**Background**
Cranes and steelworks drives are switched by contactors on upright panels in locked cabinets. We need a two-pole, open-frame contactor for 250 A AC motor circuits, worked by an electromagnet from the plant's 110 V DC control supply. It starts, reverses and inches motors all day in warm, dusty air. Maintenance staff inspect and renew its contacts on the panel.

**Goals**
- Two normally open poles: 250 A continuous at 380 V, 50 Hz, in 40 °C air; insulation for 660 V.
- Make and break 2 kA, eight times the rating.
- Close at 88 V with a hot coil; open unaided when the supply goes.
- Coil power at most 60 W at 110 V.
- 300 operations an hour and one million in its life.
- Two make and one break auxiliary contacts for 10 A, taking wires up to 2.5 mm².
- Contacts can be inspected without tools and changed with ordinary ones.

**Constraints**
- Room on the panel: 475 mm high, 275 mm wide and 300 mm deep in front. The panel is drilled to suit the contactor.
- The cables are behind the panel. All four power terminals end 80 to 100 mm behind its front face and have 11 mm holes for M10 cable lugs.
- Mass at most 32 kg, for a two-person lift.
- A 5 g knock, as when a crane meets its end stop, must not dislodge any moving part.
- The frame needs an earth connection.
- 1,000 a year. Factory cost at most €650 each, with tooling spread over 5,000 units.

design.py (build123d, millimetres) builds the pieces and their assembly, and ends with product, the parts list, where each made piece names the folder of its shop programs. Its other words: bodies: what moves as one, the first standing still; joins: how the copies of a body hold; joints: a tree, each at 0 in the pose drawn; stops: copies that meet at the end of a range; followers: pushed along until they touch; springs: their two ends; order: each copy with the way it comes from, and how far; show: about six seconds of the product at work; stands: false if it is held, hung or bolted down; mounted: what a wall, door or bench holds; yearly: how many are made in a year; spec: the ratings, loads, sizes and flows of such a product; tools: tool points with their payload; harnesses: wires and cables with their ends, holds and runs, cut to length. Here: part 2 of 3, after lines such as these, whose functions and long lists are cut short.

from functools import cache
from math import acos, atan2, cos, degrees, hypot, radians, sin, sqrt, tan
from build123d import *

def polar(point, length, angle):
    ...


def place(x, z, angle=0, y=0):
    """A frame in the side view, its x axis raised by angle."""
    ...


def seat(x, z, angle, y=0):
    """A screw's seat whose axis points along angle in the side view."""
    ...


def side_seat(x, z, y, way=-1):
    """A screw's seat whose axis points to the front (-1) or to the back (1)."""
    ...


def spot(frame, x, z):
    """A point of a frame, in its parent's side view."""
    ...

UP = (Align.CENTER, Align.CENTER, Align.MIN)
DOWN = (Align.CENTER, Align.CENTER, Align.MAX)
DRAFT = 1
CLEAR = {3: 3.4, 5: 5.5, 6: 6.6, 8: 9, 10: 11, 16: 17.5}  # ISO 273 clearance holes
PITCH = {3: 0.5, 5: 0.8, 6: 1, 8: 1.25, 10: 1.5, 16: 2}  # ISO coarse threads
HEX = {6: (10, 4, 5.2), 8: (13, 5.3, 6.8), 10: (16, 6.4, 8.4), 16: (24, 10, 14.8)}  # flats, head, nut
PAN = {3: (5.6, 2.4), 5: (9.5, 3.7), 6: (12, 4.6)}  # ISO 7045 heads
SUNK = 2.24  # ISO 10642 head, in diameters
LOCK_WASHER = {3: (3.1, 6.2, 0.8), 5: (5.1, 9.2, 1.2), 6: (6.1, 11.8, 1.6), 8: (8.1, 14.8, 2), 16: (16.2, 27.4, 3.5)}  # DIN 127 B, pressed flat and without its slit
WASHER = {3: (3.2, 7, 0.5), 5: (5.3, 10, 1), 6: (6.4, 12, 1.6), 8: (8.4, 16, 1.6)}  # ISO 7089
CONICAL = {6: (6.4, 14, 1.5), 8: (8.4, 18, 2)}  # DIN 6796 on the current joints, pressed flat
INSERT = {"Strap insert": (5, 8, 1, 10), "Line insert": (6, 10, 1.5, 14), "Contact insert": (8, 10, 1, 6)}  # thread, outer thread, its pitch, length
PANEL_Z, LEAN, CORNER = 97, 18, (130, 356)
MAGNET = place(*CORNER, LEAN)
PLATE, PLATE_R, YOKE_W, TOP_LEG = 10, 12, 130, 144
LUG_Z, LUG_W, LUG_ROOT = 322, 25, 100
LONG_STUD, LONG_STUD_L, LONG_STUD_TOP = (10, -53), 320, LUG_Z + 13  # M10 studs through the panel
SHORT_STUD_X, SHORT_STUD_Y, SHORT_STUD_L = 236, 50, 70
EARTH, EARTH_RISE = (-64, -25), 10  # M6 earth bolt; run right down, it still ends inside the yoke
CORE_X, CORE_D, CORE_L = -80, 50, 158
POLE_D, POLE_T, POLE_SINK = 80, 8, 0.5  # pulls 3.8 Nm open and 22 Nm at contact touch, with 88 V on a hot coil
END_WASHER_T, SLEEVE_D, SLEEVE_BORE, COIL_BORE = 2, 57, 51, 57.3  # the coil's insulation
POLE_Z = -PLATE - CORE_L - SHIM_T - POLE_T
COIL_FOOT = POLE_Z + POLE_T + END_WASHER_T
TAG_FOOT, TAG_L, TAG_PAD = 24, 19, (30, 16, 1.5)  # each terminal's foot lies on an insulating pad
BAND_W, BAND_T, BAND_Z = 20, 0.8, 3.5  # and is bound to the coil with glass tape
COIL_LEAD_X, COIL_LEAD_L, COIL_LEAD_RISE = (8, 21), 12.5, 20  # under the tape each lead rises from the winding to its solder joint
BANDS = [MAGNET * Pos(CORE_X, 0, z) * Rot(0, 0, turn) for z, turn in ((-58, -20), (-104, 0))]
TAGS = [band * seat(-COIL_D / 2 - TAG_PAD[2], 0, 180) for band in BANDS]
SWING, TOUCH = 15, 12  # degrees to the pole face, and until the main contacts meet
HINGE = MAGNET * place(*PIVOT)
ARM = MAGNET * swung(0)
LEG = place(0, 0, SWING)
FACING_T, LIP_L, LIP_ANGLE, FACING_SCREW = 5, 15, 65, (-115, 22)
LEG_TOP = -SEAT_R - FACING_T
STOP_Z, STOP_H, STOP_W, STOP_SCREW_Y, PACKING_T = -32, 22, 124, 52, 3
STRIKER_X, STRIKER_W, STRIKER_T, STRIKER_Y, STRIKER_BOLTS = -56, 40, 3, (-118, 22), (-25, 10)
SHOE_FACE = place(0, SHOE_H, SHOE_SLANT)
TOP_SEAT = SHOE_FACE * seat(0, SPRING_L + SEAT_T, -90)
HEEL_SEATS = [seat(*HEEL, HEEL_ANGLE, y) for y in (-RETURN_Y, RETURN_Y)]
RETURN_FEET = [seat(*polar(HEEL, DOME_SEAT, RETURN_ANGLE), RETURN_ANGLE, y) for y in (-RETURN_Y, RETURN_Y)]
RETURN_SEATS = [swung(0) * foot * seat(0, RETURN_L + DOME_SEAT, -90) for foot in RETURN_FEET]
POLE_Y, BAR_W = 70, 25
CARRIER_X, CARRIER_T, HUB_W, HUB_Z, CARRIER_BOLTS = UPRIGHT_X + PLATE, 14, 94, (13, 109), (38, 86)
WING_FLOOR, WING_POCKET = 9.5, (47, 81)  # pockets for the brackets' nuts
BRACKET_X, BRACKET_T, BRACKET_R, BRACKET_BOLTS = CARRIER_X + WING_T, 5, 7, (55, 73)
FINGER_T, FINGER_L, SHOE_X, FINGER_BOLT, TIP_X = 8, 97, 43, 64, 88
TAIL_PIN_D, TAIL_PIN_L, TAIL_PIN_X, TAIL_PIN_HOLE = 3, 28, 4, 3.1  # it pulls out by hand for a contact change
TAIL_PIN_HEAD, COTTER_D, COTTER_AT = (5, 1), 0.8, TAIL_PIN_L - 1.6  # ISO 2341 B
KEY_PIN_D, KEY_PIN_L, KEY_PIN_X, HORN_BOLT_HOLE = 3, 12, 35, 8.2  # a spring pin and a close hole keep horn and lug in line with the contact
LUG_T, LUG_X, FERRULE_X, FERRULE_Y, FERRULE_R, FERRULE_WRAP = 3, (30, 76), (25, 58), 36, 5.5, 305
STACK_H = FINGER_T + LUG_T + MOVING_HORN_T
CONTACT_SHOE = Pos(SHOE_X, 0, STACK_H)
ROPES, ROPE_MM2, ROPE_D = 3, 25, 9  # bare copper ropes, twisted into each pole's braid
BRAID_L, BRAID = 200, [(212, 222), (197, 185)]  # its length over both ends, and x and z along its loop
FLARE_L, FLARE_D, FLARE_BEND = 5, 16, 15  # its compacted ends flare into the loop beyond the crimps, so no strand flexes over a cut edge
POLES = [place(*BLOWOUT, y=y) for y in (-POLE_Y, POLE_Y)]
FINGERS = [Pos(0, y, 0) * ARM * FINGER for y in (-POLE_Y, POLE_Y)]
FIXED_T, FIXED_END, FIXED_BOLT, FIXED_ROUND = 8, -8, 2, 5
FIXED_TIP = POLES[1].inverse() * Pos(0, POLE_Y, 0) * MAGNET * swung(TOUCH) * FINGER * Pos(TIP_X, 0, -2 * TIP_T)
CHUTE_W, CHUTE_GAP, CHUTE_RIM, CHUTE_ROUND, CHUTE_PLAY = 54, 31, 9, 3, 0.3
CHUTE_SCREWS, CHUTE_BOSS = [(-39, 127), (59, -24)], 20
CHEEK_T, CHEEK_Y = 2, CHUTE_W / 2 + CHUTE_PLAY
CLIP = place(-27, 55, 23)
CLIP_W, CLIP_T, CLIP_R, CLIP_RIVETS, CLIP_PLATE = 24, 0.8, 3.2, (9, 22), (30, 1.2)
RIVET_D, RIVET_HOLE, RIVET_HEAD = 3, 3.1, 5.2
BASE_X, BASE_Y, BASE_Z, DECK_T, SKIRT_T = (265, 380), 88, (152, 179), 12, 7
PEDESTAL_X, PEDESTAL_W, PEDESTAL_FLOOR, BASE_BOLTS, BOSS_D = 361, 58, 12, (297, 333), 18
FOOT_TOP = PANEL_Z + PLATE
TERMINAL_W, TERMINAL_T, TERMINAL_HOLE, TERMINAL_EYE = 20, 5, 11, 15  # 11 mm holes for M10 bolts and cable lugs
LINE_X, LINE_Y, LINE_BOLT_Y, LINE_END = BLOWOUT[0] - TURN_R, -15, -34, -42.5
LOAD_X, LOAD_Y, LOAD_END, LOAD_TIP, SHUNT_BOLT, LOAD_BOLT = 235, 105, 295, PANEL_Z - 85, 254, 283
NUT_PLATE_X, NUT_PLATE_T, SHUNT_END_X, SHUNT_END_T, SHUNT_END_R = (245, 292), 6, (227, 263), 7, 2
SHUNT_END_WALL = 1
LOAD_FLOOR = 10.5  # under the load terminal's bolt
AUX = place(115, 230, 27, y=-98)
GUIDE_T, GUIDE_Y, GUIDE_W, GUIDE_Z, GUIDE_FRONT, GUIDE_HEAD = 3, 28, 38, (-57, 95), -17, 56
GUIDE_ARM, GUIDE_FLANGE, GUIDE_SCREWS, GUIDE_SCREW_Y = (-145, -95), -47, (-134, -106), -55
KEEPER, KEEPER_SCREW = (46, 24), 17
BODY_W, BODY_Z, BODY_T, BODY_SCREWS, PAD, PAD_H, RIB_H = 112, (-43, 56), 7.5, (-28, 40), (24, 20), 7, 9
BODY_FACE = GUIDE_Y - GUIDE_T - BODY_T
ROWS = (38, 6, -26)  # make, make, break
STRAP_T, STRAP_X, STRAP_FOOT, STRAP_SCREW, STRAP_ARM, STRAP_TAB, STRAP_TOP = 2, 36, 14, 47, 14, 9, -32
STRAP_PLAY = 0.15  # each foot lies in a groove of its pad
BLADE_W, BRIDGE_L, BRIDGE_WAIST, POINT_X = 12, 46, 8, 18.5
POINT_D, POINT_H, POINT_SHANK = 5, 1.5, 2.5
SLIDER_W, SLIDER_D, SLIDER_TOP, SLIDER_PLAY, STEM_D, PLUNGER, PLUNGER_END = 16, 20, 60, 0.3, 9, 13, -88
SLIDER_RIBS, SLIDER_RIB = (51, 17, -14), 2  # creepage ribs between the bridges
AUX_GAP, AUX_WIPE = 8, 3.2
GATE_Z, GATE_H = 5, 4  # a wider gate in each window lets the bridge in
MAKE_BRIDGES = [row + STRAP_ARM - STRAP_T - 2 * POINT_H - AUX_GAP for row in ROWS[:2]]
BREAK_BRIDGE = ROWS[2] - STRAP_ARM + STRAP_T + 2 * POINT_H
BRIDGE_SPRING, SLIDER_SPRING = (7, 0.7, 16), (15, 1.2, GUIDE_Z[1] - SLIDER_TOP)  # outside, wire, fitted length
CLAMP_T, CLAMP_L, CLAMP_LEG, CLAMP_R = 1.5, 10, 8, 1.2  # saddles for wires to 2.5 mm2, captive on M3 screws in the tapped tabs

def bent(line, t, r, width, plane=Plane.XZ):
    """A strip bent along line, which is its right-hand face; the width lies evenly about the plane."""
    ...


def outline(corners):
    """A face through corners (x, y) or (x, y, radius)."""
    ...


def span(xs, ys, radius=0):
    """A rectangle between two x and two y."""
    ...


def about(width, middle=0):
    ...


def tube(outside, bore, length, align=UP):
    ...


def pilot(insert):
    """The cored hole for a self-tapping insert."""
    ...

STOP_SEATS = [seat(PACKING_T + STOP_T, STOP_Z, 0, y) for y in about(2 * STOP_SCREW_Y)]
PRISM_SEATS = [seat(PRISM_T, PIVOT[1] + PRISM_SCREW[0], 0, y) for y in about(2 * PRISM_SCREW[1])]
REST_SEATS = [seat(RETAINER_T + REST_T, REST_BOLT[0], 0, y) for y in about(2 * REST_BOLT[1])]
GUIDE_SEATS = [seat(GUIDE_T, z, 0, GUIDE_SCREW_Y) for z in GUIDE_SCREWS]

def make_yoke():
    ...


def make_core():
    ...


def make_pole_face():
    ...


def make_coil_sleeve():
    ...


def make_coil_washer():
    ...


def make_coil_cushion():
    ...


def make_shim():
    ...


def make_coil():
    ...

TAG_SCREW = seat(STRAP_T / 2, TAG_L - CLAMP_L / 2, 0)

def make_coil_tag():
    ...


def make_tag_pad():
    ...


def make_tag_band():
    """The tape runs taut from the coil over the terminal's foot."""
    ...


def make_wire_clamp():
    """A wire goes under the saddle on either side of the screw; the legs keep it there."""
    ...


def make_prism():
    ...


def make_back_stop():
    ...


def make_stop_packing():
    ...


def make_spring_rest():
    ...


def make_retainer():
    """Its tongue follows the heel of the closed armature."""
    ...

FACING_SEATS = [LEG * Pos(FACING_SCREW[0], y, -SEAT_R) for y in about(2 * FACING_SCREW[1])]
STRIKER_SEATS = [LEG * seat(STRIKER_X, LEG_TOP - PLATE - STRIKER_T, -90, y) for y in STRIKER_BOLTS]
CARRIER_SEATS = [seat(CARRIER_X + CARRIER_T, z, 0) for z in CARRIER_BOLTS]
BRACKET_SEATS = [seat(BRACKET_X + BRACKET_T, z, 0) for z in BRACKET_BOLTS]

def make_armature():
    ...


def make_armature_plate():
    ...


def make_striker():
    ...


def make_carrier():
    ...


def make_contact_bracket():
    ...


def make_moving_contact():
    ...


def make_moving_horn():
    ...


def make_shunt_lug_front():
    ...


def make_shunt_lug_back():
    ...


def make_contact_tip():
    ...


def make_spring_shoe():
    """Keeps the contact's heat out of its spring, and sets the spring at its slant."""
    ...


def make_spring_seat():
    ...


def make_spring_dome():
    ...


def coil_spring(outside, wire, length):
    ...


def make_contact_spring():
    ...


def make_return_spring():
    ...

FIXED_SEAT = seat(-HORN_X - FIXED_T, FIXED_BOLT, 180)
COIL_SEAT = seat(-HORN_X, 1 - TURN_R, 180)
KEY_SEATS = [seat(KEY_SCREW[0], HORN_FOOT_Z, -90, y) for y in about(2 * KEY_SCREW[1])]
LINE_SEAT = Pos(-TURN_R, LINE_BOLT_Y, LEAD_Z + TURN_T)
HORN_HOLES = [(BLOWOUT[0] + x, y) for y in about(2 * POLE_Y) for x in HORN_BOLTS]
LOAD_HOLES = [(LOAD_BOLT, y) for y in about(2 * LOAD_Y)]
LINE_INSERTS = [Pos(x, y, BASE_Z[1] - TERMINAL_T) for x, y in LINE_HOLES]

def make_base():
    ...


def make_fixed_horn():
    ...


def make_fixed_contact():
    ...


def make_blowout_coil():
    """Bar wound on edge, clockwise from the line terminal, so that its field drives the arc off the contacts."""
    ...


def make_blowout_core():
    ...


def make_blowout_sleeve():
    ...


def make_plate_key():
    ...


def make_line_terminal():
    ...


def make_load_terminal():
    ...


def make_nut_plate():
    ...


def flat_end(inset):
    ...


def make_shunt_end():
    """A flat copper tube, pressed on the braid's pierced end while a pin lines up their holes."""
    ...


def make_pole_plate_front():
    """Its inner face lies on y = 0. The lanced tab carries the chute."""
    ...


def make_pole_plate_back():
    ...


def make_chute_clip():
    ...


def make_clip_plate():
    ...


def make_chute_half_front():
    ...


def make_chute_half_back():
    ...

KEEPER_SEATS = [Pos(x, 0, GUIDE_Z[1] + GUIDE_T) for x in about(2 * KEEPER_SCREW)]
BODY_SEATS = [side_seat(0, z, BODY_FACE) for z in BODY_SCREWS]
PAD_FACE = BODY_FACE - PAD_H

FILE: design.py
def make_aux_guide():
    web = AUX.inverse() * MAGNET
    low, high = GUIDE_Z
    back = GUIDE_Y - GUIDE_T
    with BuildPart() as guide:
        add(bent([(GUIDE_FRONT, low), (GUIDE_Y, low), (GUIDE_Y, high), (GUIDE_FRONT, high)], GUIDE_T, GUIDE_T, GUIDE_W, Plane.YZ))
        with BuildSketch(Plane.XY.offset(high)):
            add(span(about(GUIDE_HEAD), (GUIDE_FRONT, back - 3 * GUIDE_T), 2))
        extrude(amount=-GUIDE_T)
        face = AUX.position.Y + GUIDE_Y
        add(web * bent([(-GUIDE_HEAD, face), (0, face), (0, GUIDE_FLANGE)][::-1], GUIDE_T, GUIDE_T, GUIDE_ARM[1] - GUIDE_ARM[0], Plane.XY.offset(sum(GUIDE_ARM) / 2)))
        with BuildSketch(Plane.XY.offset(high)):
            Rectangle(SLIDER_W + 2 * SLIDER_RIB + 2, SLIDER_D + 2)
        extrude(amount=-GUIDE_T, mode=Mode.SUBTRACT)
        with BuildSketch(Plane.XY.offset(low)):
            Rectangle(PLUNGER + 2 * SLIDER_PLAY, PLUNGER + 2 * SLIDER_PLAY)
        extrude(amount=GUIDE_T, mode=Mode.SUBTRACT)
        with Locations(*KEEPER_SEATS):
            Hole(3 / 2, 2 * GUIDE_T)
        with Locations(*BODY_SEATS):
            Hole(3 / 2)
        with Locations(*[web * s for s in GUIDE_SEATS]):
            Hole(CLEAR[6] / 2, GUIDE_T)
    return guide.part


def make_keeper():
    with BuildPart() as keeper:
        with BuildSketch():
            RectangleRounded(*KEEPER, 3)
            Circle(STEM_D / 2 + SLIDER_PLAY, mode=Mode.SUBTRACT)
            with GridLocations(2 * KEEPER_SCREW, 0, 2, 1):
                Circle(CLEAR[3] / 2, mode=Mode.SUBTRACT)
        extrude(amount=GUIDE_T)
    return keeper.part


STRAP_INSERTS = [side_seat(x, z, PAD_FACE) for x in about(2 * STRAP_SCREW) for z in ROWS]
STRAP_SEATS = [s * Pos(0, 0, STRAP_T) for s in STRAP_INSERTS]
TAB_SCREW = seat(STRAP_X + STRAP_T / 2, 0, 0, STRAP_TOP + CLAMP_L / 2)


def make_aux_body():
    face = Plane.XZ.offset(-BODY_FACE)
    pad_x = (BODY_W - PAD[0]) / 2 - 1
    with BuildPart() as body:
        with BuildSketch(face.offset(-BODY_T)):
            add(span(about(BODY_W), BODY_Z, 2))
        extrude(amount=BODY_T, taper=DRAFT)
        with BuildSketch(face), Locations(*[(x, z) for x in about(2 * pad_x) for z in ROWS]):
            RectangleRounded(*PAD, 2)
        extrude(amount=PAD_H + STRAP_T, taper=DRAFT)
        with BuildSketch(face.offset(PAD_H)), Locations(*[(0, z) for z in ROWS]):
            Rectangle(BODY_W, STRAP_FOOT + 2 * STRAP_PLAY)
        extrude(amount=STRAP_T, mode=Mode.SUBTRACT)
        with BuildSketch(face), Locations(*[(x, (a + b) / 2) for x in about(2 * pad_x) for a, b in zip(ROWS, ROWS[1:])]):
            SlotOverall(PAD[0], 4)  # creepage ribs
        extrude(amount=RIB_H, taper=DRAFT)
        with Locations(*STRAP_INSERTS):
            add(pilot("Strap insert"), mode=Mode.SUBTRACT)
        with Locations(*BODY_SEATS):
            Hole(CLEAR[3] / 2)
    return body.part


def make_strap_right():
    """Foot, upright with the wire clamp's tab, and the arm that carries the contact."""
    inner, outer = about(STRAP_T, STRAP_X)
    arm = STRAP_ARM + STRAP_T / 2
    with BuildPart() as strap:
        add(bent([(BODY_W / 2 - 2, PAD_FACE), (inner, PAD_FACE), (inner, -BLADE_W / 2)], STRAP_T, STRAP_T, STRAP_FOOT, Plane.XY))
        add(bent([(outer, 0), (outer, arm), (POINT_X - POINT_D, arm)], STRAP_T, STRAP_T, BLADE_W))
        with BuildSketch(Plane.YZ.offset(inner)):
            add(span((STRAP_TOP, 0), about(STRAP_TAB), 1))
        extrude(amount=STRAP_T)
        with Locations(side_seat(STRAP_SCREW, 0, PAD_FACE)):
            Hole(CLEAR[5] / 2)
        with Locations((POINT_X, 0)):
            Hole(POINT_SHANK / 2 + 0.05)
        with Locations(TAB_SCREW):
            Hole(3 / 2, STRAP_T)
    return strap.part


def make_strap_left():
    return mirror(make_strap_right(), Plane.YZ)


def make_bridge():
    with BuildPart() as bridge:
        with BuildSketch():
            RectangleRounded(BRIDGE_L, BLADE_W, 2)
            with GridLocations(0, BLADE_W, 1, 2):  # notches that ride on the slider
                Rectangle(SLIDER_W + 2 * SLIDER_PLAY, BLADE_W - BRIDGE_WAIST, mode=Mode.SUBTRACT)
            with GridLocations(2 * POINT_X, 0, 2, 1):
                Circle(POINT_SHANK / 2 + 0.05, mode=Mode.SUBTRACT)
        extrude(amount=STRAP_T / 2, both=True)
    return bridge.part


BRIDGES = [*[Pos(0, 0, z) for z in MAKE_BRIDGES], place(0, BREAK_BRIDGE, 180)]
SPRING_FLOOR = -STRAP_T / 2 - BRIDGE_SPRING[2]


def make_slider():
    shoulder = GUIDE_Z[0] + GUIDE_T
    with BuildPart() as slider:
        with BuildSketch(Plane.YZ):
            add(span(about(SLIDER_D), (shoulder, SLIDER_TOP), 1))
        extrude(amount=SLIDER_W / 2, taper=DRAFT / 2)
        with BuildSketch(Plane.YZ.offset(SLIDER_W / 2)), Locations(*[(0, z) for z in SLIDER_RIBS]):
            Rectangle(SLIDER_D - 0.5, 2 * SLIDER_RIB)
        extrude(amount=SLIDER_RIB, taper=20)
        with BuildSketch(Plane.YZ):  # windows for the bridges
            for bridge, wipe in zip(BRIDGES, (0, 0, AUX_WIPE)):
                for width, ends in ((BRIDGE_WAIST, (SPRING_FLOOR, STRAP_T / 2 + wipe)), (BLADE_W, about(GATE_H, SPRING_FLOOR + GATE_Z))):
                    add(span(about(width + 2 * SLIDER_PLAY), [spot(bridge, 0, z)[1] for z in ends]))
        extrude(amount=SLIDER_W / 2, taper=-DRAFT / 2, mode=Mode.SUBTRACT)
        with BuildSketch(Plane.YZ):
            add(span(about(PLUNGER), (PLUNGER_END, shoulder + 1)))
        extrude(amount=PLUNGER / 2, taper=DRAFT / 2)
        fillet(slider.edges().sort_by_distance((PLUNGER, 0, PLUNGER_END))[0], PLUNGER / 2 - 0.5)
        mirror(about=Plane.YZ)
        with Locations((0, 0, SLIDER_TOP - 1)):
            Cylinder(STEM_D / 2, SLIDER_SPRING[2] + GUIDE_T + 2, align=UP)
        with Locations(*[bridge * Pos(0, 0, SPRING_FLOOR) for bridge in BRIDGES]):
            Cylinder(BRIDGE_SPRING[0] / 2 - 1, 4)
    return slider.part


def make_slider_spring():
    return coil_spring(*SLIDER_SPRING)


def make_bridge_spring():
    return coil_spring(*BRIDGE_SPRING)


def make_break_spring():
    """Longer when free than the others, as its contact is already wiped at rest."""
    return coil_spring(*BRIDGE_SPRING)


# ---- Bought parts

def hexagon(flats, height):
    with BuildPart() as head:
        with BuildSketch():
            RegularPolygon(flats / 2, 6, major_radius=False)
        extrude(amount=height)
        with BuildSketch(Plane.XZ):
            corner, bevel = flats / sqrt(3) + 0.01, flats / 16
            add(outline([(0, 0), (flats / 2, 0), (corner, bevel), (corner, height - bevel), (flats / 2, height), (0, height)]))
        revolve(axis=Axis.Z, mode=Mode.INTERSECT)
    return head.part


def make_rod(d, length):
    with BuildPart() as rod:
        Cylinder(d / 2, length, align=DOWN)
        chamfer(rod.edges().sort_by(Axis.Z)[0], min(0.6, 0.12 * d))
    return rod.part


@cache
def make_screw(standard, d, length):
    with BuildPart() as screw:
        add(make_rod(d, length))
        if standard == "ISO4017":
            add(hexagon(*HEX[d][:2]))
        elif standard == "ISO7045":
            across, high = PAN[d]
            with BuildSketch(Plane.XZ):
                add(outline([(0, 0), (across / 2, 0), (across / 2, high, high / 2), (0, high)]))
            revolve(axis=Axis.Z)
            with Locations((0, 0, high)), PolarLocations(0, 2, angular_range=180):
                Box(d, d / 5, high, mode=Mode.SUBTRACT)
        else:
            Cone(d / 2, d * SUNK / 2, d * (SUNK - 1) / 2, align=DOWN)
            with BuildSketch():
                RegularPolygon(d / 3, 6, major_radius=False)
            extrude(amount=-d / 2.5, mode=Mode.SUBTRACT)
    return screw.part


@cache
def make_nut(d):
    with BuildPart() as nut:
        add(hexagon(HEX[d][0], HEX[d][2]))
        Hole(d / 2)
    return nut.part


@cache
def make_washer(bore, outside, t):
    return tube(outside, bore, t)


@cache
def make_insert(name):
    thread, outside, _, length = INSERT[name]
    return tube(outside, thread, length, DOWN)


COTTER = seat(0, -COTTER_AT, 0)


def make_tail_pin():
    with BuildPart() as pin:
        add(make_rod(TAIL_PIN_D, TAIL_PIN_L))
        Cylinder(TAIL_PIN_HEAD[0] / 2, TAIL_PIN_HEAD[1], align=UP)
        with Locations(COTTER):
            Hole(COTTER_D / 2)
    return pin.part


def make_split_pin():
    """Its eye lies on one side of the tail pin, and its legs are spread on the other."""
    wire, reach = COTTER_D - 0.1, TAIL_PIN_D / 2
    with BuildPart() as pin:
        Cylinder(wire / 2, 2 * reach + wire)
        with BuildSketch(Plane.YZ):
            with Locations((0, reach + wire)):
                Circle(wire)
                Circle(wire / 2, mode=Mode.SUBTRACT)
            with Locations((0, -reach - wire / 2)):
                Rectangle(2 * TAIL_PIN_D, wire / 2)
        extrude(amount=0.4 * wire, both=True)
    return pin.part


def make_key_pin():
    return tube(KEY_PIN_D, 0.6 * KEY_PIN_D, KEY_PIN_L)


END_MOUTH = seat(SHUNT_END_X[0] - SHUNT_BOLT, SHUNT_END_T / 2, 180)
END_FLARE, TIP_FLARE = [mouth * place(*polar((0, 0), FLARE_L, 90 + bend / 2), bend) for mouth, bend in ((END_MOUTH, -FLARE_BEND), (seat(0, 0, -90), FLARE_BEND))]


def make_braid_end():
    with BuildPart() as end:
        add(flat_end(SHUNT_END_WALL))
        with BuildSketch(Plane(END_FLARE), mode=Mode.PRIVATE) as ropes:
            RectangleRounded(ROPE_D, TERMINAL_W, 2 * SHUNT_END_R)
        loft([end.faces().sort_by(Axis.X)[0], ropes.sketch])
    return end.part


def make_braid_tip():
    with BuildPart() as tip:
        Cylinder(FERRULE_R, FERRULE_X[1] - FERRULE_X[0], align=UP)
        with BuildSketch(Plane(TIP_FLARE), mode=Mode.PRIVATE) as ropes:
            Circle(FLARE_D / 2)
        loft([tip.faces().sort_by(Axis.Z)[0], ropes.sketch])
    return tip.part


def make_clip_rivet():
    grip, sunk = CHEEK_T + CLIP_T + CLIP_PLATE[1], (RIVET_HEAD - RIVET_D) / 2
    with BuildPart() as rivet:
        with BuildSketch(Plane.XZ):
            add(outline([(0, 0), (RIVET_HEAD / 2, 0), (RIVET_D / 2, sunk), (RIVET_D / 2, grip), (RIVET_HEAD / 2, grip), (RIVET_HEAD / 2, grip + 1.6, 1.5), (0, grip + 1.6)]))
        revolve(axis=Axis.Z)
    return rivet.part


def make_contact_rivet():
    with BuildPart() as rivet:
        Cylinder(POINT_D / 2, POINT_H, align=UP)
        fillet(rivet.edges().sort_by(Axis.Z)[-1], POINT_H / 2)
        Cylinder(POINT_SHANK / 2, STRAP_T, align=DOWN)
        with Locations((0, 0, -STRAP_T)):
            Cylinder(0.7 * POINT_SHANK, 0.5, align=DOWN)
    return rivet.part


# ---- Places

ARM_SIDES = [Pos(0, y, 0) * ARM for y in about(2 * POLE_Y)]
CHEEKS = [pole * Pos(0, way * CHEEK_Y, 0) for way in (-1, 1) for pole in POLES]
CLIPS = [cheek * CLIP * side_seat(0, 0, way * CHEEK_T, way) for cheek, way in zip(CHEEKS, (-1, -1, 1, 1))]
LOADS = [Pos(0, y, 0) for y in about(2 * LOAD_Y)]
STRAPS = [AUX * place(0, row, turn) for row, turn in zip(ROWS, (0, 0, 180))]
# The clamp screws' heads face outward, where a driver reaches them
CLAMPS = [*[AUX * place(0, z, turn) * TAB_SCREW for turn in (180, 0) for z in ROWS], *[tag * TAG_SCREW * Rot(0, 0, 90) for tag in TAGS]]
TAIL_PINS = [finger * side_seat(TAIL_PIN_X, FINGER_T / 2, way * BAR_W / 2, way) for finger, way in zip(FINGERS, (-1, 1))]
FERRULES = [finger * seat(FERRULE_X[0], FINGER_T - FERRULE_R, 0, way * FERRULE_Y) for finger, way in zip(FINGERS, (-1, 1))]
SHUNT_ENDS = [load * Pos(SHUNT_BOLT, 0, BASE_Z[0]) for load in LOADS]
POINTS = [*[strap * seat(x, STRAP_ARM - STRAP_T / 2, -90) for x in (POINT_X, -POINT_X) for strap in STRAPS],
          *[AUX * bridge * Pos(x, 0, STRAP_T / 2) for bridge in BRIDGES for x in about(2 * POINT_X)]]
SHOES = [finger * CONTACT_SHOE for finger in FINGERS]
PEGS = [shoe * TOP_SEAT for shoe in SHOES]
DOMES = [*[ARM * s for s in HEEL_SEATS], *[MAGNET * s for s in RETURN_SEATS]]
RETURNS = [ARM * foot for foot in RETURN_FEET]
COIL = MAGNET * Pos(CORE_X, 0, COIL_FOOT)
POLE_FACE = MAGNET * seat(CORE_X, POLE_Z, -90)

WASHER_SIZES = {"Washer": WASHER, "Lock washer": LOCK_WASHER, "Conical washer": CONICAL}
BARE, FLAT, SPRUNG, BOTH, DISHED = (), ("Washer",), ("Lock washer",), ("Washer", "Lock washer"), ("Conical washer",)
SCREWS = {  # standard, thread, length, washers, seats on the work
    "Core bolt": ("ISO4017", 16, 35, SPRUNG, [MAGNET * Pos(CORE_X, 0, 0)]),
    "Pole screw": ("ISO10642", 10, 25, BARE, [POLE_FACE * Pos(0, 0, -POLE_SINK)]),
    "Earth bolt": ("ISO4017", 6, 16, BARE, [MAGNET * Pos(*EARTH, EARTH_RISE)]),
    "Prism screw": ("ISO10642", 6, 16, BARE, [MAGNET * s for s in PRISM_SEATS]),
    "Stop screw": ("ISO7045", 6, 30, SPRUNG, [MAGNET * s for s in STOP_SEATS]),
    "Rest bolt": ("ISO4017", 6, 20, SPRUNG, [MAGNET * s for s in REST_SEATS]),
    "Guide screw": ("ISO4017", 6, 12, SPRUNG, [MAGNET * s for s in GUIDE_SEATS]),
    "Plate screw": ("ISO10642", 6, 25, BARE, [ARM * s for s in FACING_SEATS]),
    "Striker bolt": ("ISO4017", 6, 12, SPRUNG, [ARM * s for s in STRIKER_SEATS]),
    "Carrier bolt": ("ISO4017", 8, 30, BOTH, [ARM * s for s in CARRIER_SEATS]),
    "Bracket bolt": ("ISO4017", 6, 25, SPRUNG, [side * s for side in ARM_SIDES for s in BRACKET_SEATS]),
    "Finger bolt": ("ISO4017", 8, 16, DISHED, [finger * Pos(FINGER_BOLT, 0, STACK_H) for finger in FINGERS]),
    "Base bolt": ("ISO4017", 8, 25, BOTH, [Pos(x, 0, FOOT_TOP + PEDESTAL_FLOOR) for x in BASE_BOLTS]),
    "Horn bolt": ("ISO4017", 6, 35, BOTH, [seat(x, BASE_Z[0], -90, y) for x, y in HORN_HOLES]),
    "Contact bolt": ("ISO4017", 8, 16, DISHED, [pole * FIXED_SEAT for pole in POLES]),
    "Blowout bolt": ("ISO4017", 6, 16, DISHED, [pole * COIL_SEAT for pole in POLES]),
    "Line bolt": ("ISO4017", 6, 25, DISHED, [pole * LINE_SEAT for pole in POLES]),
    "Load bolt": ("ISO4017", 6, 25, BOTH, [Pos(x, y, BASE_Z[0] + LOAD_FLOOR) for x, y in LOAD_HOLES]),
    "Shunt bolt": ("ISO4017", 6, 20, DISHED, [end * Pos(0, 0, SHUNT_END_T) for end in SHUNT_ENDS]),
    "Key screw": ("ISO10642", 3, 12, BARE, [pole * s for pole in POLES for s in KEY_SEATS]),
    "Cheek screw": ("ISO7045", 6, 70, SPRUNG, [cheek * side_seat(0, 0, -CHEEK_T) for cheek in CHEEKS[:2]]),
    "Chute screw": ("ISO7045", 6, 70, BARE, [pole * side_seat(x, z, CHUTE_W / 2, 1) for pole in POLES for x, z in CHUTE_SCREWS]),
    "Body screw": ("ISO7045", 3, 12, BOTH, [AUX * s for s in BODY_SEATS]),
    "Keeper screw": ("ISO7045", 3, 8, SPRUNG, [AUX * s for s in KEEPER_SEATS]),
    "Strap screw": ("ISO7045", 5, 16, BOTH, [AUX * s for s in STRAP_SEATS]),
    "Clamp screw": ("ISO7045", 3, 12, SPRUNG, [clamp * Pos(0, 0, CLAMP_T) for clamp in CLAMPS]),
}
NUTS = {  # thread, washers, seats on the work
    "Stud nut": (10, BARE, [Pos(*LONG_STUD, LUG_Z), seat(LONG_STUD[0], LUG_Z - PLATE, -90, LONG_STUD[1]), Pos(*LONG_STUD, PANEL_Z)]),
    "Earth nut": (6, SPRUNG, [MAGNET * Pos(*EARTH)]),
    "Plate nut": (6, SPRUNG, [ARM * s * seat(0, -FACING_T - PLATE, -90) for s in FACING_SEATS]),
    "Bracket nut": (6, FLAT, [side * s * seat(0, -BRACKET_T - WING_FLOOR, -90) for side in ARM_SIDES for s in BRACKET_SEATS]),
    "Cheek nut": (6, FLAT, [cheek * side_seat(0, 0, CHEEK_T, 1) for cheek in CHEEKS[2:]]),
    "Chute nut": (6, FLAT, [pole * side_seat(x, z, -CHUTE_W / 2) for pole in POLES for x, z in CHUTE_SCREWS]),
}
FASTENERS = {name: (row[1], *row[3:]) for name, row in SCREWS.items()} | NUTS


def stack(d, kinds):
    return Pos(0, 0, sum(WASHER_SIZES[kind][d][2] for kind in kinds))


WASHERS = {}  # name: sizes, and each one's place by the fastener that it lies under
for name, (d, kinds, seats) in FASTENERS.items():
    for layer, kind in enumerate(kinds):
        sizes, uses = WASHERS.setdefault(f"{kind} M{d}", (WASHER_SIZES[kind][d], {}))
        uses.update({f"{name}-{k}": s * stack(d, kinds[:layer]) for k, s in enumerate(seats, 1)})


def fasteners(name):
    d, kinds, seats = FASTENERS[name]
    part = make_screw(*SCREWS[name][:3]) if name in SCREWS else make_nut(d)
    return [s * stack(d, kinds) * part for s in seats]


def washers(name):
    sizes, uses = WASHERS[name]
    return [s * make_washer(*sizes) for s in uses.values()]


def copies(part, frames, at=Location()):
    return [frame * at * part for frame in frames]


if __name__ == "__main__":
    assembly = Compound(children=[
        MAGNET * make_yoke(),  # Yoke-1
        Pos(*LONG_STUD, LONG_STUD_TOP) * make_rod(10, LONG_STUD_L),  # Long stud-1
        *copies(make_rod(10, SHORT_STUD_L), [Pos(SHORT_STUD_X, y, FOOT_TOP) for y in about(2 * SHORT_STUD_Y)]),  # Short stud
        MAGNET * Pos(CORE_X, 0, -PLATE - CORE_L) * make_core(),  # Core-1
        POLE_FACE * make_pole_face(),  # Pole face-1
        COIL * Pos(0, 0, -END_WASHER_T) * make_shim(),  # Shim-1
        COIL * make_coil_sleeve(),  # Coil sleeve-1
        COIL * Pos(0, 0, -END_WASHER_T) * make_coil_washer(),  # Coil washer-1
        MAGNET * seat(CORE_X, -PLATE, -90) * make_coil_cushion(),  # Coil cushion-1
        COIL * make_coil(),  # Coil-1
        *copies(make_coil_tag(), TAGS),  # Coil tag
        *copies(make_tag_pad(), TAGS),  # Tag pad
        *copies(make_tag_band(), BANDS, Pos(0, 0, BAND_Z)),  # Tag band
        HINGE * make_prism(),  # Prism-1
        MAGNET * seat(0, STOP_Z, 0) * make_stop_packing(),  # Stop packing-1
        MAGNET * seat(PACKING_T, STOP_Z, 0) * make_back_stop(),  # Back stop-1
        MAGNET * make_retainer(),  # Retainer-1
        MAGNET * make_spring_rest(),  # Spring rest-1
        ARM * make_armature(),  # Armature-1
        ARM * LEG * make_armature_plate(),  # Armature plate-1
        ARM * LEG * Pos(STRIKER_X, 0, LEG_TOP - PLATE) * make_striker(),  # Striker-1
        ARM * seat(CARRIER_X, 0, 0) * Rot(0, 0, 180) * make_carrier(),  # Carrier-1
        *copies(make_contact_bracket(), ARM_SIDES),  # Contact bracket
        *copies(make_moving_contact(), FINGERS),  # Moving contact
        *copies(make_tail_pin(), TAIL_PINS),  # Tail pin
        *copies(make_split_pin(), TAIL_PINS, COTTER),  # Split pin
        *copies(make_key_pin(), FINGERS, Pos(KEY_PIN_X, 0, STACK_H - KEY_PIN_L)),  # Key pin
        *copies(make_braid_tip(), FERRULES),  # Braid tip
        FINGERS[0] * Pos(0, 0, FINGER_T) * make_shunt_lug_front(),  # Shunt lug front-1
        FINGERS[1] * Pos(0, 0, FINGER_T) * make_shunt_lug_back(),  # Shunt lug back-1
        *copies(make_moving_horn(), FINGERS, Pos(0, 0, FINGER_T + LUG_T)),  # Moving horn
        *copies(make_contact_tip(), [*[f * seat(TIP_X, 0, -90) for f in FINGERS], *[pole * FIXED_TIP for pole in POLES]]),  # Contact tip
        *copies(make_spring_shoe(), SHOES),  # Spring shoe
        *copies(make_spring_seat(), PEGS),  # Spring seat
        *copies(make_contact_spring(), SHOES, SHOE_FACE),  # Contact spring
        *copies(make_spring_dome(), DOMES),  # Spring dome
        *copies(make_return_spring(), RETURNS),  # Return spring
        make_base(),  # Base-1
        *copies(make_fixed_horn(), POLES),  # Fixed horn
        *copies(make_fixed_contact(), POLES),  # Fixed contact
        *copies(make_blowout_coil(), POLES),  # Blowout coil
        *copies(make_blowout_sleeve(), POLES, side_seat(0, 0, CHEEK_Y)),  # Blowout sleeve
        *copies(make_blowout_core(), POLES, side_seat(0, 0, CHEEK_Y)),  # Blowout core
        *copies(make_line_terminal(), [Pos(LINE_X, y, 0) for y in about(2 * POLE_Y)]),  # Line terminal
        *copies(make_insert("Line insert"), LINE_INSERTS),  # Line insert
        *copies(make_insert("Contact insert"), POLES, FIXED_SEAT * Pos(0, 0, -FIXED_T)),  # Contact insert
        *copies(make_plate_key(), POLES),  # Plate key
        *copies(make_load_terminal(), LOADS),  # Load terminal
        *copies(make_nut_plate(), LOADS, Pos(0, 0, BASE_Z[0] - TERMINAL_T)),  # Nut plate
        *copies(make_shunt_end(), SHUNT_ENDS),  # Shunt end
        *copies(make_braid_end(), SHUNT_ENDS),  # Braid end
        *copies(make_pole_plate_front(), CHEEKS[:2]),  # Pole plate front
        *copies(make_pole_plate_back(), CHEEKS[2:]),  # Pole plate back
        *copies(make_chute_clip(), CLIPS),  # Chute clip
        *copies(make_clip_plate(), CLIPS, Pos(0, 0, CLIP_T)),  # Clip plate
        *copies(make_clip_rivet(), [clip * Pos(x, 0, -CHEEK_T) for clip in CLIPS for x in CLIP_RIVETS]),  # Clip rivet
        *copies(make_chute_half_front(), POLES),  # Chute half front
        *copies(make_chute_half_back(), POLES),  # Chute half back
        AUX * make_aux_guide(),  # Aux guide-1
        AUX * Pos(0, 0, GUIDE_Z[1]) * make_keeper(),  # Keeper-1
        AUX * make_aux_body(),  # Aux body-1
        *copies(make_insert("Strap insert"), [AUX * s for s in STRAP_INSERTS]),  # Strap insert
        AUX * make_slider(),  # Slider-1
        AUX * Pos(0, 0, SLIDER_TOP) * make_slider_spring(),  # Slider spring-1
        *copies(make_bridge(), [AUX * bridge for bridge in BRIDGES]),  # Bridge
        *copies(make_bridge_spring(), [AUX * bridge for bridge in BRIDGES[:2]], Pos(0, 0, SPRING_FLOOR)),  # Bridge spring
        AUX * BRIDGES[2] * Pos(0, 0, SPRING_FLOOR) * make_break_spring(),  # Break spring-1
        *copies(make_strap_right(), STRAPS),  # Strap right
        *copies(make_strap_left(), STRAPS),  # Strap left
        *copies(make_contact_rivet(), POINTS),  # Contact rivet
        *copies(make_wire_clamp(), CLAMPS),  # Wire clamp
        *fasteners("Core bolt"),  # Core bolt
        *fasteners("Pole screw"),  # Pole screw
        *fasteners("Earth bolt"),  # Earth bolt
        *fasteners("Prism screw"),  # Prism screw
        *fasteners("Stop screw"),  # Stop screw
        *fasteners("Rest bolt"),  # Rest bolt
        *fasteners("Guide screw"),  # Guide screw
        *fasteners("Plate screw"),  # Plate screw
        *fasteners("Striker bolt"),  # Striker bolt
        *fasteners("Carrier bolt"),  # Carrier bolt
        *fasteners("Bracket bolt"),  # Bracket bolt
        *fasteners("Finger bolt"),  # Finger bolt
        *fasteners("Base bolt"),  # Base bolt
        *fasteners("Horn bolt"),  # Horn bolt
        *fasteners("Contact bolt"),  # Contact bolt
        *fasteners("Blowout bolt"),  # Blowout bolt
        *fasteners("Line bolt"),  # Line bolt
        *fasteners("Load bolt"),  # Load bolt
        *fasteners("Shunt bolt"),  # Shunt bolt
        *fasteners("Key screw"),  # Key screw
        *fasteners("Cheek screw"),  # Cheek screw
        *fasteners("Chute screw"),  # Chute screw
        *fasteners("Body screw"),  # Body screw
        *fasteners("Keeper screw"),  # Keeper screw
        *fasteners("Strap screw"),  # Strap screw
        *fasteners("Clamp screw"),  # Clamp screw
        *fasteners("Stud nut"),  # Stud nut
        *fasteners("Earth nut"),  # Earth nut
        *fasteners("Plate nut"),  # Plate nut
        *fasteners("Bracket nut"),  # Bracket nut
        *fasteners("Cheek nut"),  # Cheek nut
        *fasteners("Chute nut"),  # Chute nut
        *washers("Lock washer M3"),  # Lock washer M3
        *washers("Lock washer M5"),  # Lock washer M5
        *washers("Lock washer M6"),  # Lock washer M6
        *washers("Lock washer M8"),  # Lock washer M8
        *washers("Lock washer M16"),  # Lock washer M16
        *washers("Washer M3"),  # Washer M3
        *washers("Washer M5"),  # Washer M5
        *washers("Washer M6"),  # Washer M6
        *washers("Washer M8"),  # Washer M8
        *washers("Conical washer M6"),  # Conical washer M6
        *washers("Conical washer M8"),  # Conical washer M8
    ])

# ---- Product

STEEL, SHEET, COPPER, BRASS = "mild steel S235", "steel DC01", "copper ETP", "brass C260"
YELLOW, BROWN, WHITE, BLACK = "#b59a5e zinc", "#c0682e plastic", "#e2e2dc plastic", "black plastic"

MADE = {
    (STEEL, YELLOW): ["Yoke", "Armature", "Core", "Pole face", "Stop packing", "Striker", "Contact bracket", "Nut plate", "Spring seat", "Spring dome", "Retainer"],
    (SHEET, YELLOW): ["Armature plate", "Spring rest", "Clip plate", "Aux guide", "Keeper"],
    ("electrical steel M270-35A", "grey steel"): ["Blowout core"],
    ("structural steel S355", YELLOW): ["Pole plate front", "Pole plate back"],
    ("tool steel O1", "blackened steel"): ["Prism"],
    ("spring steel", YELLOW): ["Chute clip", "Contact spring", "Return spring", "Slider spring", "Bridge spring", "Break spring"],
    (COPPER, "tin"): ["Moving contact", "Moving horn", "Shunt lug front", "Shunt lug back", "Shunt end", "Fixed horn", "Fixed contact",
                      "Blowout coil", "Line terminal", "Load terminal"],
    ("silver contact AgSnO2", "silver"): ["Contact tip"],
    (BRASS, "brass"): ["Shim"],
    (BRASS, "tin"): ["Coil tag"],
    (BRASS, "nickel"): ["Wire clamp", "Strap right", "Strap left", "Bridge"],
    ("copper winding", "#b8322a paint"): ["Coil"],
    ("insulation winding", "#b8322a paint"): ["Tag band"],
    ("phenolic laminate", "#a9806c plastic"): ["Back stop", "Coil sleeve", "Coil washer", "Tag pad", "Plate key"],
    ("silicone", "#b8322a rubber"): ["Coil cushion"],
    ("filament-wound GRP", WHITE): ["Blowout sleeve"],
    ("bakelite", BROWN): ["Base", "Carrier"],
    ("bakelite", BLACK): ["Aux body", "Slider", "Spring shoe"],
    ("melamine", WHITE): ["Chute half front", "Chute half back"],
}
PIECES = {name: {"folder": name.lower().replace(" ", "_"), "material": material, "finish": finish} for (material, finish), names in MADE.items() for name in names}
PIECES["Chute clip"]["flexible"] = True
PIECES |= {name: {"bought": f"{standard} M{d}x{length}", "finish": "zinc steel"} for name, (standard, d, length, *_) in SCREWS.items()}
PIECES |= {name: {"bought": f"ISO4032 M{d}"} for name, (d, *_) in NUTS.items()}
PIECES |= {f"Washer M{d}": {"bought": f"ISO7089 M{d}"} for d in WASHER}
PIECES |= {f"Lock washer M{d}": {"bought": f"spring lock washer M{d}, DIN 127 B, {a} x {b} x {t}", "material": "zinc steel", "finish": "zinc steel"} for d, (a, b, t) in LOCK_WASHER.items()}
PIECES |= {f"Conical washer M{d}": {"bought": f"conical spring washer M{d}, DIN 6796, {a} x {b} x {t}", "material": "spring steel", "finish": "zinc steel"} for d, (a, b, t) in CONICAL.items()}


def insert(name, kind, material, cutting):
    thread, outside, pitch, length = INSERT[name]
    ends = {"from": [0, 0, 0], "to": [0, 0, -length]}
    return {"bought": f"{kind} threaded insert M{thread}, M{outside} x {pitch} x {length}, {material}", "material": material, "finish": material, "threads": [
        {"male": True, "d": outside, "pitch": -pitch if cutting else pitch, **ends}, {"male": False, "d": thread, "pitch": PITCH[thread], **ends}]}


BRAID_NAME = f"flexible copper braid {ROPES} x {ROPE_MM2} mm2, bare, 0.1 strands, {BRAID_L} long over its compacted ends"
PIECES |= {
    "Long stud": {"bought": f"ROD M10x{LONG_STUD_L}", "finish": YELLOW},
    "Short stud": {"bought": f"ROD M10x{SHORT_STUD_L}", "finish": YELLOW},
    "Line insert": insert("Line insert", "self-tapping slotted", "brass", True),
    "Strap insert": insert("Strap insert", "self-tapping slotted", "brass", True),
    "Contact insert": insert("Contact insert", "thin-wall", "zinc steel", False),
    "Tail pin": {"bought": f"clevis pin ISO2341 B {TAIL_PIN_D} x {TAIL_PIN_L}, {COTTER_D} mm cross hole, zinc-plated", "material": "zinc steel", "finish": "zinc steel"},
    "Split pin": {"bought": f"opened split pin ISO1234 {COTTER_D} x 6, zinc-plated steel", "material": "zinc steel", "finish": "zinc steel", "set": True},
    "Key pin": {"bought": f"slotted spring pin ISO 8752 {KEY_PIN_D} x {KEY_PIN_L}, heavy duty, 6.32 kN", "material": "spring steel", "finish": "oiled spring steel", "flexible": True},
    "Braid end": {"bought": f"{BRAID_NAME}, the end that is pressed flat", "material": "copper", "finish": "copper"},
    "Braid tip": {"bought": f"{BRAID_NAME}, the end that is crimped round", "material": "copper", "finish": "copper"},
    "Clip rivet": {"bought": "countersunk rivet 3 x 8, DIN 661", "material": "zinc steel", "finish": YELLOW, "set": True},
    "Contact rivet": {"bought": "silver contact rivet 5 x 1.5, shank 2.5 x 3, 20 A", "material": "copper", "finish": "silver", "set": True},
}


def each(name, *numbers):
    """The copies of a piece: those numbered, or the first two."""
    return [f"{name}-{k}" for k in numbers or (1, 2)]


def point(frame, x=0, y=0, z=0):
    return [round(v, 3) for v in (frame * Pos(x, y, z)).position]


def way(frame, x=0, y=0, z=0):
    return [round(v, 5) for v in (frame * Pos(x, y, z)).position - frame.position]


def put(names, direction, travel):
    return {"put": [names] if isinstance(names, str) else names, "from": direction, "travel": travel}


def fitted(name, *numbers):
    """Washers, then screw or nut, for each copy."""
    d, kinds, seats = FASTENERS[name]
    steps = []
    for k in numbers or range(1, len(seats) + 1):
        copy, out = f"{name}-{k}", way(seats[k - 1], z=1)
        steps += [put(f"{washer}-{list(WASHERS[washer][1]).index(copy) + 1}", out, 14) for washer in [f"{kind} M{d}" for kind in kinds]]
        steps.append(put(copy, out, SCREWS[name][2] + 2 if name in SCREWS else 14))
    return steps


def group(name, first, *steps):
    return {"group": name, "steps": [{"put": [first]}, *steps]}


def named(steps):
    return [copy for step in steps for copy in (named(step["steps"]) if "group" in step else step["put"]) if copy[0] != "@"]


def clamped(k):
    return [put(f"Wire clamp-{k}", way(CLAMPS[k - 1], z=1), 15), *fitted("Clamp screw", k)]


FRONT, BACK, ABOVE, BELOW = [0, -1, 0], [0, 1, 0], [0, 0, 1], [0, 0, -1]
OFF_WEB, UP_WEB, UP_AUX = way(MAGNET, x=1), way(MAGNET, z=1), way(AUX, z=1)
OVER_FINGER = way(FINGERS[0], z=1)
CHEEK_NAMES = each("Pole plate front") + each("Pole plate back")
STRAP_NAMES = each("Strap right", 1, 2, 3) + each("Strap left", 1, 2, 3)
LUG_NAMES = ["Shunt lug front-1", "Shunt lug back-1"]
BRIDGE_SPRINGS = [*each("Bridge spring"), "Break spring-1"]


def finger_group(k):
    return group(f"finger {k}", f"Moving contact-{k}", put(f"Contact tip-{k}", way(FINGERS[0], z=-1), 10),
                 group(f"lug {k}", LUG_NAMES[k - 1], put(f"Braid tip-{k}", way(FINGERS[0], x=-1), 40)), put(f"@lug {k}", OVER_FINGER, 30),
                 put(f"Moving horn-{k}", OVER_FINGER, 20), put(f"Key pin-{k}", OVER_FINGER, 20), put(f"Spring shoe-{k}", OVER_FINGER, 20), *fitted("Finger bolt", k))


def cheek_group(k):
    out = way(CLIPS[k - 1], z=1)
    return group(f"cheek {k}", CHEEK_NAMES[k - 1], put(f"Chute clip-{k}", out, 10), put(f"Clip plate-{k}", out, 10),
                 put(each("Clip rivet", 2 * k - 1, 2 * k), way(CLIPS[k - 1], z=-1), 10))


def pole_group(k):
    return group(f"pole {k}", f"Fixed horn-{k}", put(f"Contact insert-{k}", [-1, 0, 0], 10), put(f"Blowout coil-{k}", FRONT, 70), *fitted("Blowout bolt", k),
                 put(f"Plate key-{k}", FRONT, 60), *fitted("Key screw", 2 * k - 1, 2 * k),
                 group(f"contact {k}", f"Fixed contact-{k}", put(f"Contact tip-{k + 2}", way(FIXED_TIP, z=1), 10)),
                 put(f"@contact {k}", [-1, 0, 0], 30), *fitted("Contact bolt", k),
                 put(f"Blowout sleeve-{k}", BACK, 60), put(f"Blowout core-{k}", BACK, 60),
                 cheek_group(k), put(f"@cheek {k}", FRONT, 30), cheek_group(k + 2), put(f"@cheek {k + 2}", BACK, 30), *fitted("Cheek screw", k), *fitted("Cheek nut", k))


def riveted(name, carrier, numbers):
    return group(name, carrier, *[put(f"Contact rivet-{k}", way(POINTS[k - 1], z=1), 8) for k in numbers])


def bridge_steps(k):
    """The bridge slides in through its window's gate, then up, or down for the break bridge; its spring follows."""
    bridge = AUX * BRIDGES[k - 1]
    return [riveted(f"bridge {k}", f"Bridge-{k}", (5 + 2 * k, 6 + 2 * k)),
            {"put": [f"@bridge {k}"], "path": [way(bridge, z=SPRING_FLOOR + GATE_Z), way(AUX, x=-50)]}, put(BRIDGE_SPRINGS[k - 1], way(AUX, x=-1), 20)]


AUX_ORDER = group(
    "auxiliary", "Aux guide-1", put("Aux body-1", FRONT, 50), *fitted("Body screw"), put(each("Strap insert", *range(1, 7)), FRONT, 15),
    put("Slider-1", UP_AUX, 190), *[step for k in (1, 2, 3) for step in bridge_steps(k)],
    put("Slider spring-1", UP_AUX, 45), put("Keeper-1", UP_AUX, 10), *fitted("Keeper screw"),
    *[step for k, name in enumerate(STRAP_NAMES, 1) for step in (riveted(f"strap {k}", name, [k]), put(f"@strap {k}", FRONT, 50))],
    *fitted("Strap screw"), *[step for k in range(1, 7) for step in clamped(k)])
ORDER = [
    {"put": ["Yoke-1"]},
    put("Prism-1", OFF_WEB, 10), *fitted("Prism screw"),
    put("Stop packing-1", OFF_WEB, 10), put("Back stop-1", OFF_WEB, 20), *fitted("Stop screw"),
    group("magnet", "Core-1", put("Shim-1", way(MAGNET, z=-1), 10), put("Pole face-1", way(MAGNET, z=-1), 10), *fitted("Pole screw"),
          group("coil", "Coil-1", *[put(f"{name}-{k}", way(tag, z=1), 10) for k, tag in enumerate(TAGS, 1) for name in ("Tag pad", "Coil tag")],
                {"put": each("Tag band"), "in_place": "wound"}, *clamped(7), *clamped(8)),
          *[put(name, UP_WEB, CORE_L + 5) for name in ("Coil washer-1", "Coil sleeve-1", "@coil", "Coil cushion-1")]),
    put("@magnet", way(MAGNET, z=-1), 60), *fitted("Core bolt"),
    group("armature", "Armature-1", put("Armature plate-1", way(ARM * LEG, z=1), 30),
          *fitted("Plate screw"), *fitted("Plate nut"), put(each("Spring dome"), way(DOMES[0], z=1), 15)),
    put("@armature", way(ARM * LEG, x=1), 160),
    put("Retainer-1", way(RETURNS[0], z=1), 15), put(each("Return spring"), way(RETURNS[0], z=1), 10),
    group("rest", "Spring rest-1", put(each("Spring dome", 3, 4), way(DOMES[2], z=1), 10)),
    put("@rest", way(RETURNS[0], z=1), 15), *fitted("Rest bolt"),
    put("Striker-1", way(ARM * LEG, z=-1), 10), *fitted("Striker bolt"),
    AUX_ORDER, {"put": ["@auxiliary"], "path": [way(MAGNET, x=1), [0, -70, 0]]}, *fitted("Guide screw"),
    group("base", "Base-1", put(each("Line insert"), ABOVE, 25), put(each("Line terminal"), ABOVE, BASE_Z[1] + 5),
          pole_group(1), put("@pole 1", ABOVE, 20), pole_group(2), put("@pole 2", ABOVE, 20), *fitted("Horn bolt"), *fitted("Line bolt"),
          put(each("Load terminal"), BELOW, 20), put(each("Nut plate"), BELOW, 20), *fitted("Load bolt")),
    put("@base", ABOVE, 100), *fitted("Base bolt"),
    # Both ends of each braid are crimped on the bench; the flat one hangs loose until the carrier is on
    *[step for k in (1, 2) for step in (group(f"shunt {k}", f"Braid end-{k}", put(f"Shunt end-{k}", [1, 0, 0], 40)), finger_group(k))],
    group("carrier", "Carrier-1",
          *[step for k in (1, 2) for step in (group(f"bracket {k}", f"Contact bracket-{k}", put(f"Spring seat-{k}", way(PEGS[0], z=1), 10)), put(f"@bracket {k}", OFF_WEB, 20))],
          *fitted("Bracket bolt"), *fitted("Bracket nut"), *[put(f"@finger {k}", way(FINGERS[0], x=1), 30) for k in (1, 2)],
          put("Tail pin-1", FRONT, 40), put("Tail pin-2", BACK, 40), *[put(f"Split pin-{k}", way(pin * COTTER, z=1), 6) for k, pin in enumerate(TAIL_PINS, 1)],
          put("Contact spring-1", FRONT, 30), put("Contact spring-2", BACK, 30)),  # springs go in squeezed
    {"put": ["@carrier"], "path": [way(MAGNET, x=3), way(MAGNET, z=170)]}, *fitted("Carrier bolt"),
    put("@shunt 1", FRONT, 45), put("@shunt 2", BACK, 45), *fitted("Shunt bolt"),
    *[step for k in (1, 2) for step in (
        group(f"chute {k}", f"Chute half back-{k}", put(f"Chute half front-{k}", FRONT, 10), *fitted("Chute screw", 2 * k - 1, 2 * k), *fitted("Chute nut", 2 * k - 1, 2 * k)),
        {"put": [f"@chute {k}"], "path": [[18.5, 0, 0.3], [0, 0, 190]]})],
    *fitted("Earth nut"), *fitted("Earth bolt"),
    put(each("Short stud"), BELOW, 15), put("Long stud-1", BELOW, 30), put("Stud nut-1", ABOVE, 15), put("Stud nut-2", BELOW, LUG_Z), put("Stud nut-3", BELOW, PANEL_Z + 10),
]

LIFT, SLIDE = 5.2, AUX_GAP + AUX_WIPE  # the strokes that the armature gives; a hand can lift contacts and slider further
AMPS, COIL_AMPS = 250, 0.44
BRAID_FREE = BRAID_L - sum(far - near + FLARE_L for near, far in (FERRULE_X, SHUNT_END_X))


def shunt(k):
    """The braid hangs in one free loop from the moving contact to the load terminal, held only by its two crimps."""
    tip, end, ropes = FERRULES[k - 1] * TIP_FLARE, SHUNT_ENDS[k - 1] * END_FLARE, range(1, ROPES + 1)
    return {"name": f"Shunt {k}", "after": f"Braid tip-{k}",
            "ends": {"contact": {"on": f"Braid tip-{k}", "by": "lead", "at": point(tip), "out": way(tip, z=1),
                                 "pins": {str(n): point(tip, *polar((0, 0), (FLARE_D - ROPE_D) / 2, 360 * n / ROPES)) for n in ropes}},
                     "terminal": {"on": f"Braid end-{k}", "by": "lead", "at": point(end), "out": way(end, z=1),
                                  "row": BACK, "pitch": (TERMINAL_W - ROPE_D) / (ROPES - 1), "after": f"@shunt {k}"}},
            "runs": [{"via": ["contact", BRAID_FREE, *[point(LOADS[k - 1], x, 0, z) for x, z in BRAID], "terminal"], "cover": "twisted"}],
            "wires": [[f"T{k}", f"contact.{n}", f"terminal.{n}", f"{ROPE_MM2} mm2 flex bare copper rope orange", round(AMPS / ROPES, 1)] for n in ropes]}


def coil_lead(k):
    """A stranded lead, taped in with the winding (A1 its start, A2 its finish), is soldered in its terminal's fork before the band is wound."""
    tag, (joint, root) = TAGS[k - 1], COIL_LEAD_X
    rise = tag * place(root, -TAG_PAD[2], -COIL_LEAD_RISE)
    return {"name": f"Coil lead A{k}", "after": f"Coil tag-{k}",
            "ends": {"winding": {"on": "Coil-1", "by": "lead", "at": point(rise), "out": way(rise, x=-1)},
                     "tag": {"on": f"Coil tag-{k}", "by": "solder", "at": point(tag, joint, 0, STRAP_T / 2), "out": way(tag, x=1)}},
            "runs": [["winding", COIL_LEAD_L, "tag"]],
            "wires": [[f"A{k}", "winding.1", "tag.1", f"0.5 mm2 PTFE 600 V {('red', 'blue')[k - 1]}", COIL_AMPS]]}


def spring(copy, first, second, foot, length):
    return {"copy": copy, "from": [first, point(foot)], "to": [second, point(foot, z=length)]}


product = {
    "name": "Two-pole 250 A contactor with DC coil",
    "yearly": 1000,
    "pieces": PIECES,
    "bodies": {
        "frame": ["Yoke-1"],
        "armature": ["Armature-1", "Armature plate-1", "Striker-1", "Carrier-1", *each("Contact bracket"), *each("Spring seat"), *each("Spring dome"), *each("Tail pin"), *each("Split pin"),
                     *[copy for name in ("Plate screw", "Plate nut", "Striker bolt", "Carrier bolt", "Bracket bolt", "Bracket nut") for copy in named(fitted(name))]],
        **{f"finger {k}": named(finger_group(k)["steps"]) for k in (1, 2)},
        "slider": ["Slider-1"],
        **{f"bridge {k}": named(bridge_steps(k)[0]["steps"]) for k in (1, 2, 3)},
    },
    "joins": [
        *[[tip, contact, "solder"] for tip, contact in zip(each("Contact tip", 1, 2, 3, 4), each("Moving contact") + each("Fixed contact"))],  # silver braze, by torch
        *[[f"Blowout coil-{k}", f"Fixed horn-{k}", "solder"] for k in (1, 2)],  # the bolted lap is sweated with soft solder
        *[[braid, sleeve, "crimp"] for braid, sleeve in zip(each("Braid tip") + each("Braid end"), LUG_NAMES + each("Shunt end"))],
        *[[f"Spring shoe-{k}", f"Moving horn-{k}", "glue"] for k in (1, 2)],
        *[[f"Spring seat-{k}", f"Contact bracket-{k}", "press"] for k in (1, 2)],
        *[[f"Spring dome-{k}", owner, "press"] for k, owner in enumerate(["Armature-1"] * 2 + ["Spring rest-1"] * 2, 1)],
        ["Pole screw-1", "Core-1", "glue"],  # thread locker
        *[[copy, "Yoke-1", "glue"] for copy in each("Prism screw") + each("Short stud")],  # thread locker
        *[[f"Chute nut-{k}", f"Chute screw-{k}", "glue"] for k in range(1, 5)],  # thread locker
        *[[f"Key pin-{k}", f"Moving contact-{k}", "press"] for k in (1, 2)],
        *[[f"Blowout sleeve-{k}", f"Blowout coil-{k}", "glue"] for k in (1, 2)],  # class F varnish takes up the play
        *[[copy, "Coil-1", "glue"] for copy in ["Coil sleeve-1", *each("Tag pad"), *each("Tag band")]],  # varnish
        *[[f"Coil tag-{k}", f"{other}-{k}", "glue"] for k in (1, 2) for other in ("Tag pad", "Tag band")],  # bound down, then varnished
        *[[f"Contact rivet-{k}", owner, "stake"] for k, owner in enumerate(STRAP_NAMES + each("Bridge", 1, 1, 2, 2, 3, 3), 1)],
        *[[f"Clip rivet-{k}", f"Clip plate-{(k + 1) // 2}", "stake"] for k in range(1, 9)],
        *[[half, f"Chute clip-{k}", "snap"] for k, half in enumerate(each("Chute half front") + each("Chute half back"), 1)],
    ],
    "joints": [
        # The return springs hold the armature's seat on the knife edge, and the retainer keeps it there under shock
        {"name": "close", "type": "hinge", "on": "frame", "moves": "armature", "at": point(HINGE), "axis": BACK, "range": [0, SWING]},
        *[{"name": f"lift {k}", "type": "hinge", "on": "armature", "moves": f"finger {k}", "at": point(finger, TAIL_PIN_X, 0, FINGER_T / 2), "axis": FRONT, "range": [0, LIFT]}
          for k, finger in enumerate(FINGERS, 1)],
        {"name": "auxiliary", "type": "slide", "on": "frame", "moves": "slider", "at": point(AUX), "axis": UP_AUX, "range": [0, SLIDE]},
        *[{"name": f"wipe {k}", "type": "slide", "on": "slider", "moves": f"bridge {k}", "at": point(AUX * bridge), "axis": way(AUX, z=-1), "range": [0, AUX_WIPE]}
          for k, bridge in enumerate(BRIDGES, 1)],
    ],
    "stops": [
        {"joint": "close", "at": 0, "between": ["Armature-1", "Back stop-1"]},
        {"joint": "close", "at": SWING, "between": ["Armature plate-1", "Pole face-1"]},
        *[{"joint": f"lift {k}", "at": 0, "between": [f"Moving contact-{k}", f"Contact bracket-{k}"]} for k in (1, 2)],
        {"joint": "auxiliary", "at": 0, "between": ["Slider-1", "Aux guide-1"]},
    ],
    "followers": [
        *[{"joint": f"lift {k}", "between": each("Contact tip", k, k + 2), "toward": -1} for k in (1, 2)],
        {"joint": "auxiliary", "between": ["Slider-1", "Striker-1"], "toward": -1},
        *[{"joint": f"wipe {k}", "between": each("Contact rivet", 6 + 2 * k, k), "toward": toward} for k, toward in ((1, -1), (2, -1), (3, 1))],
    ],
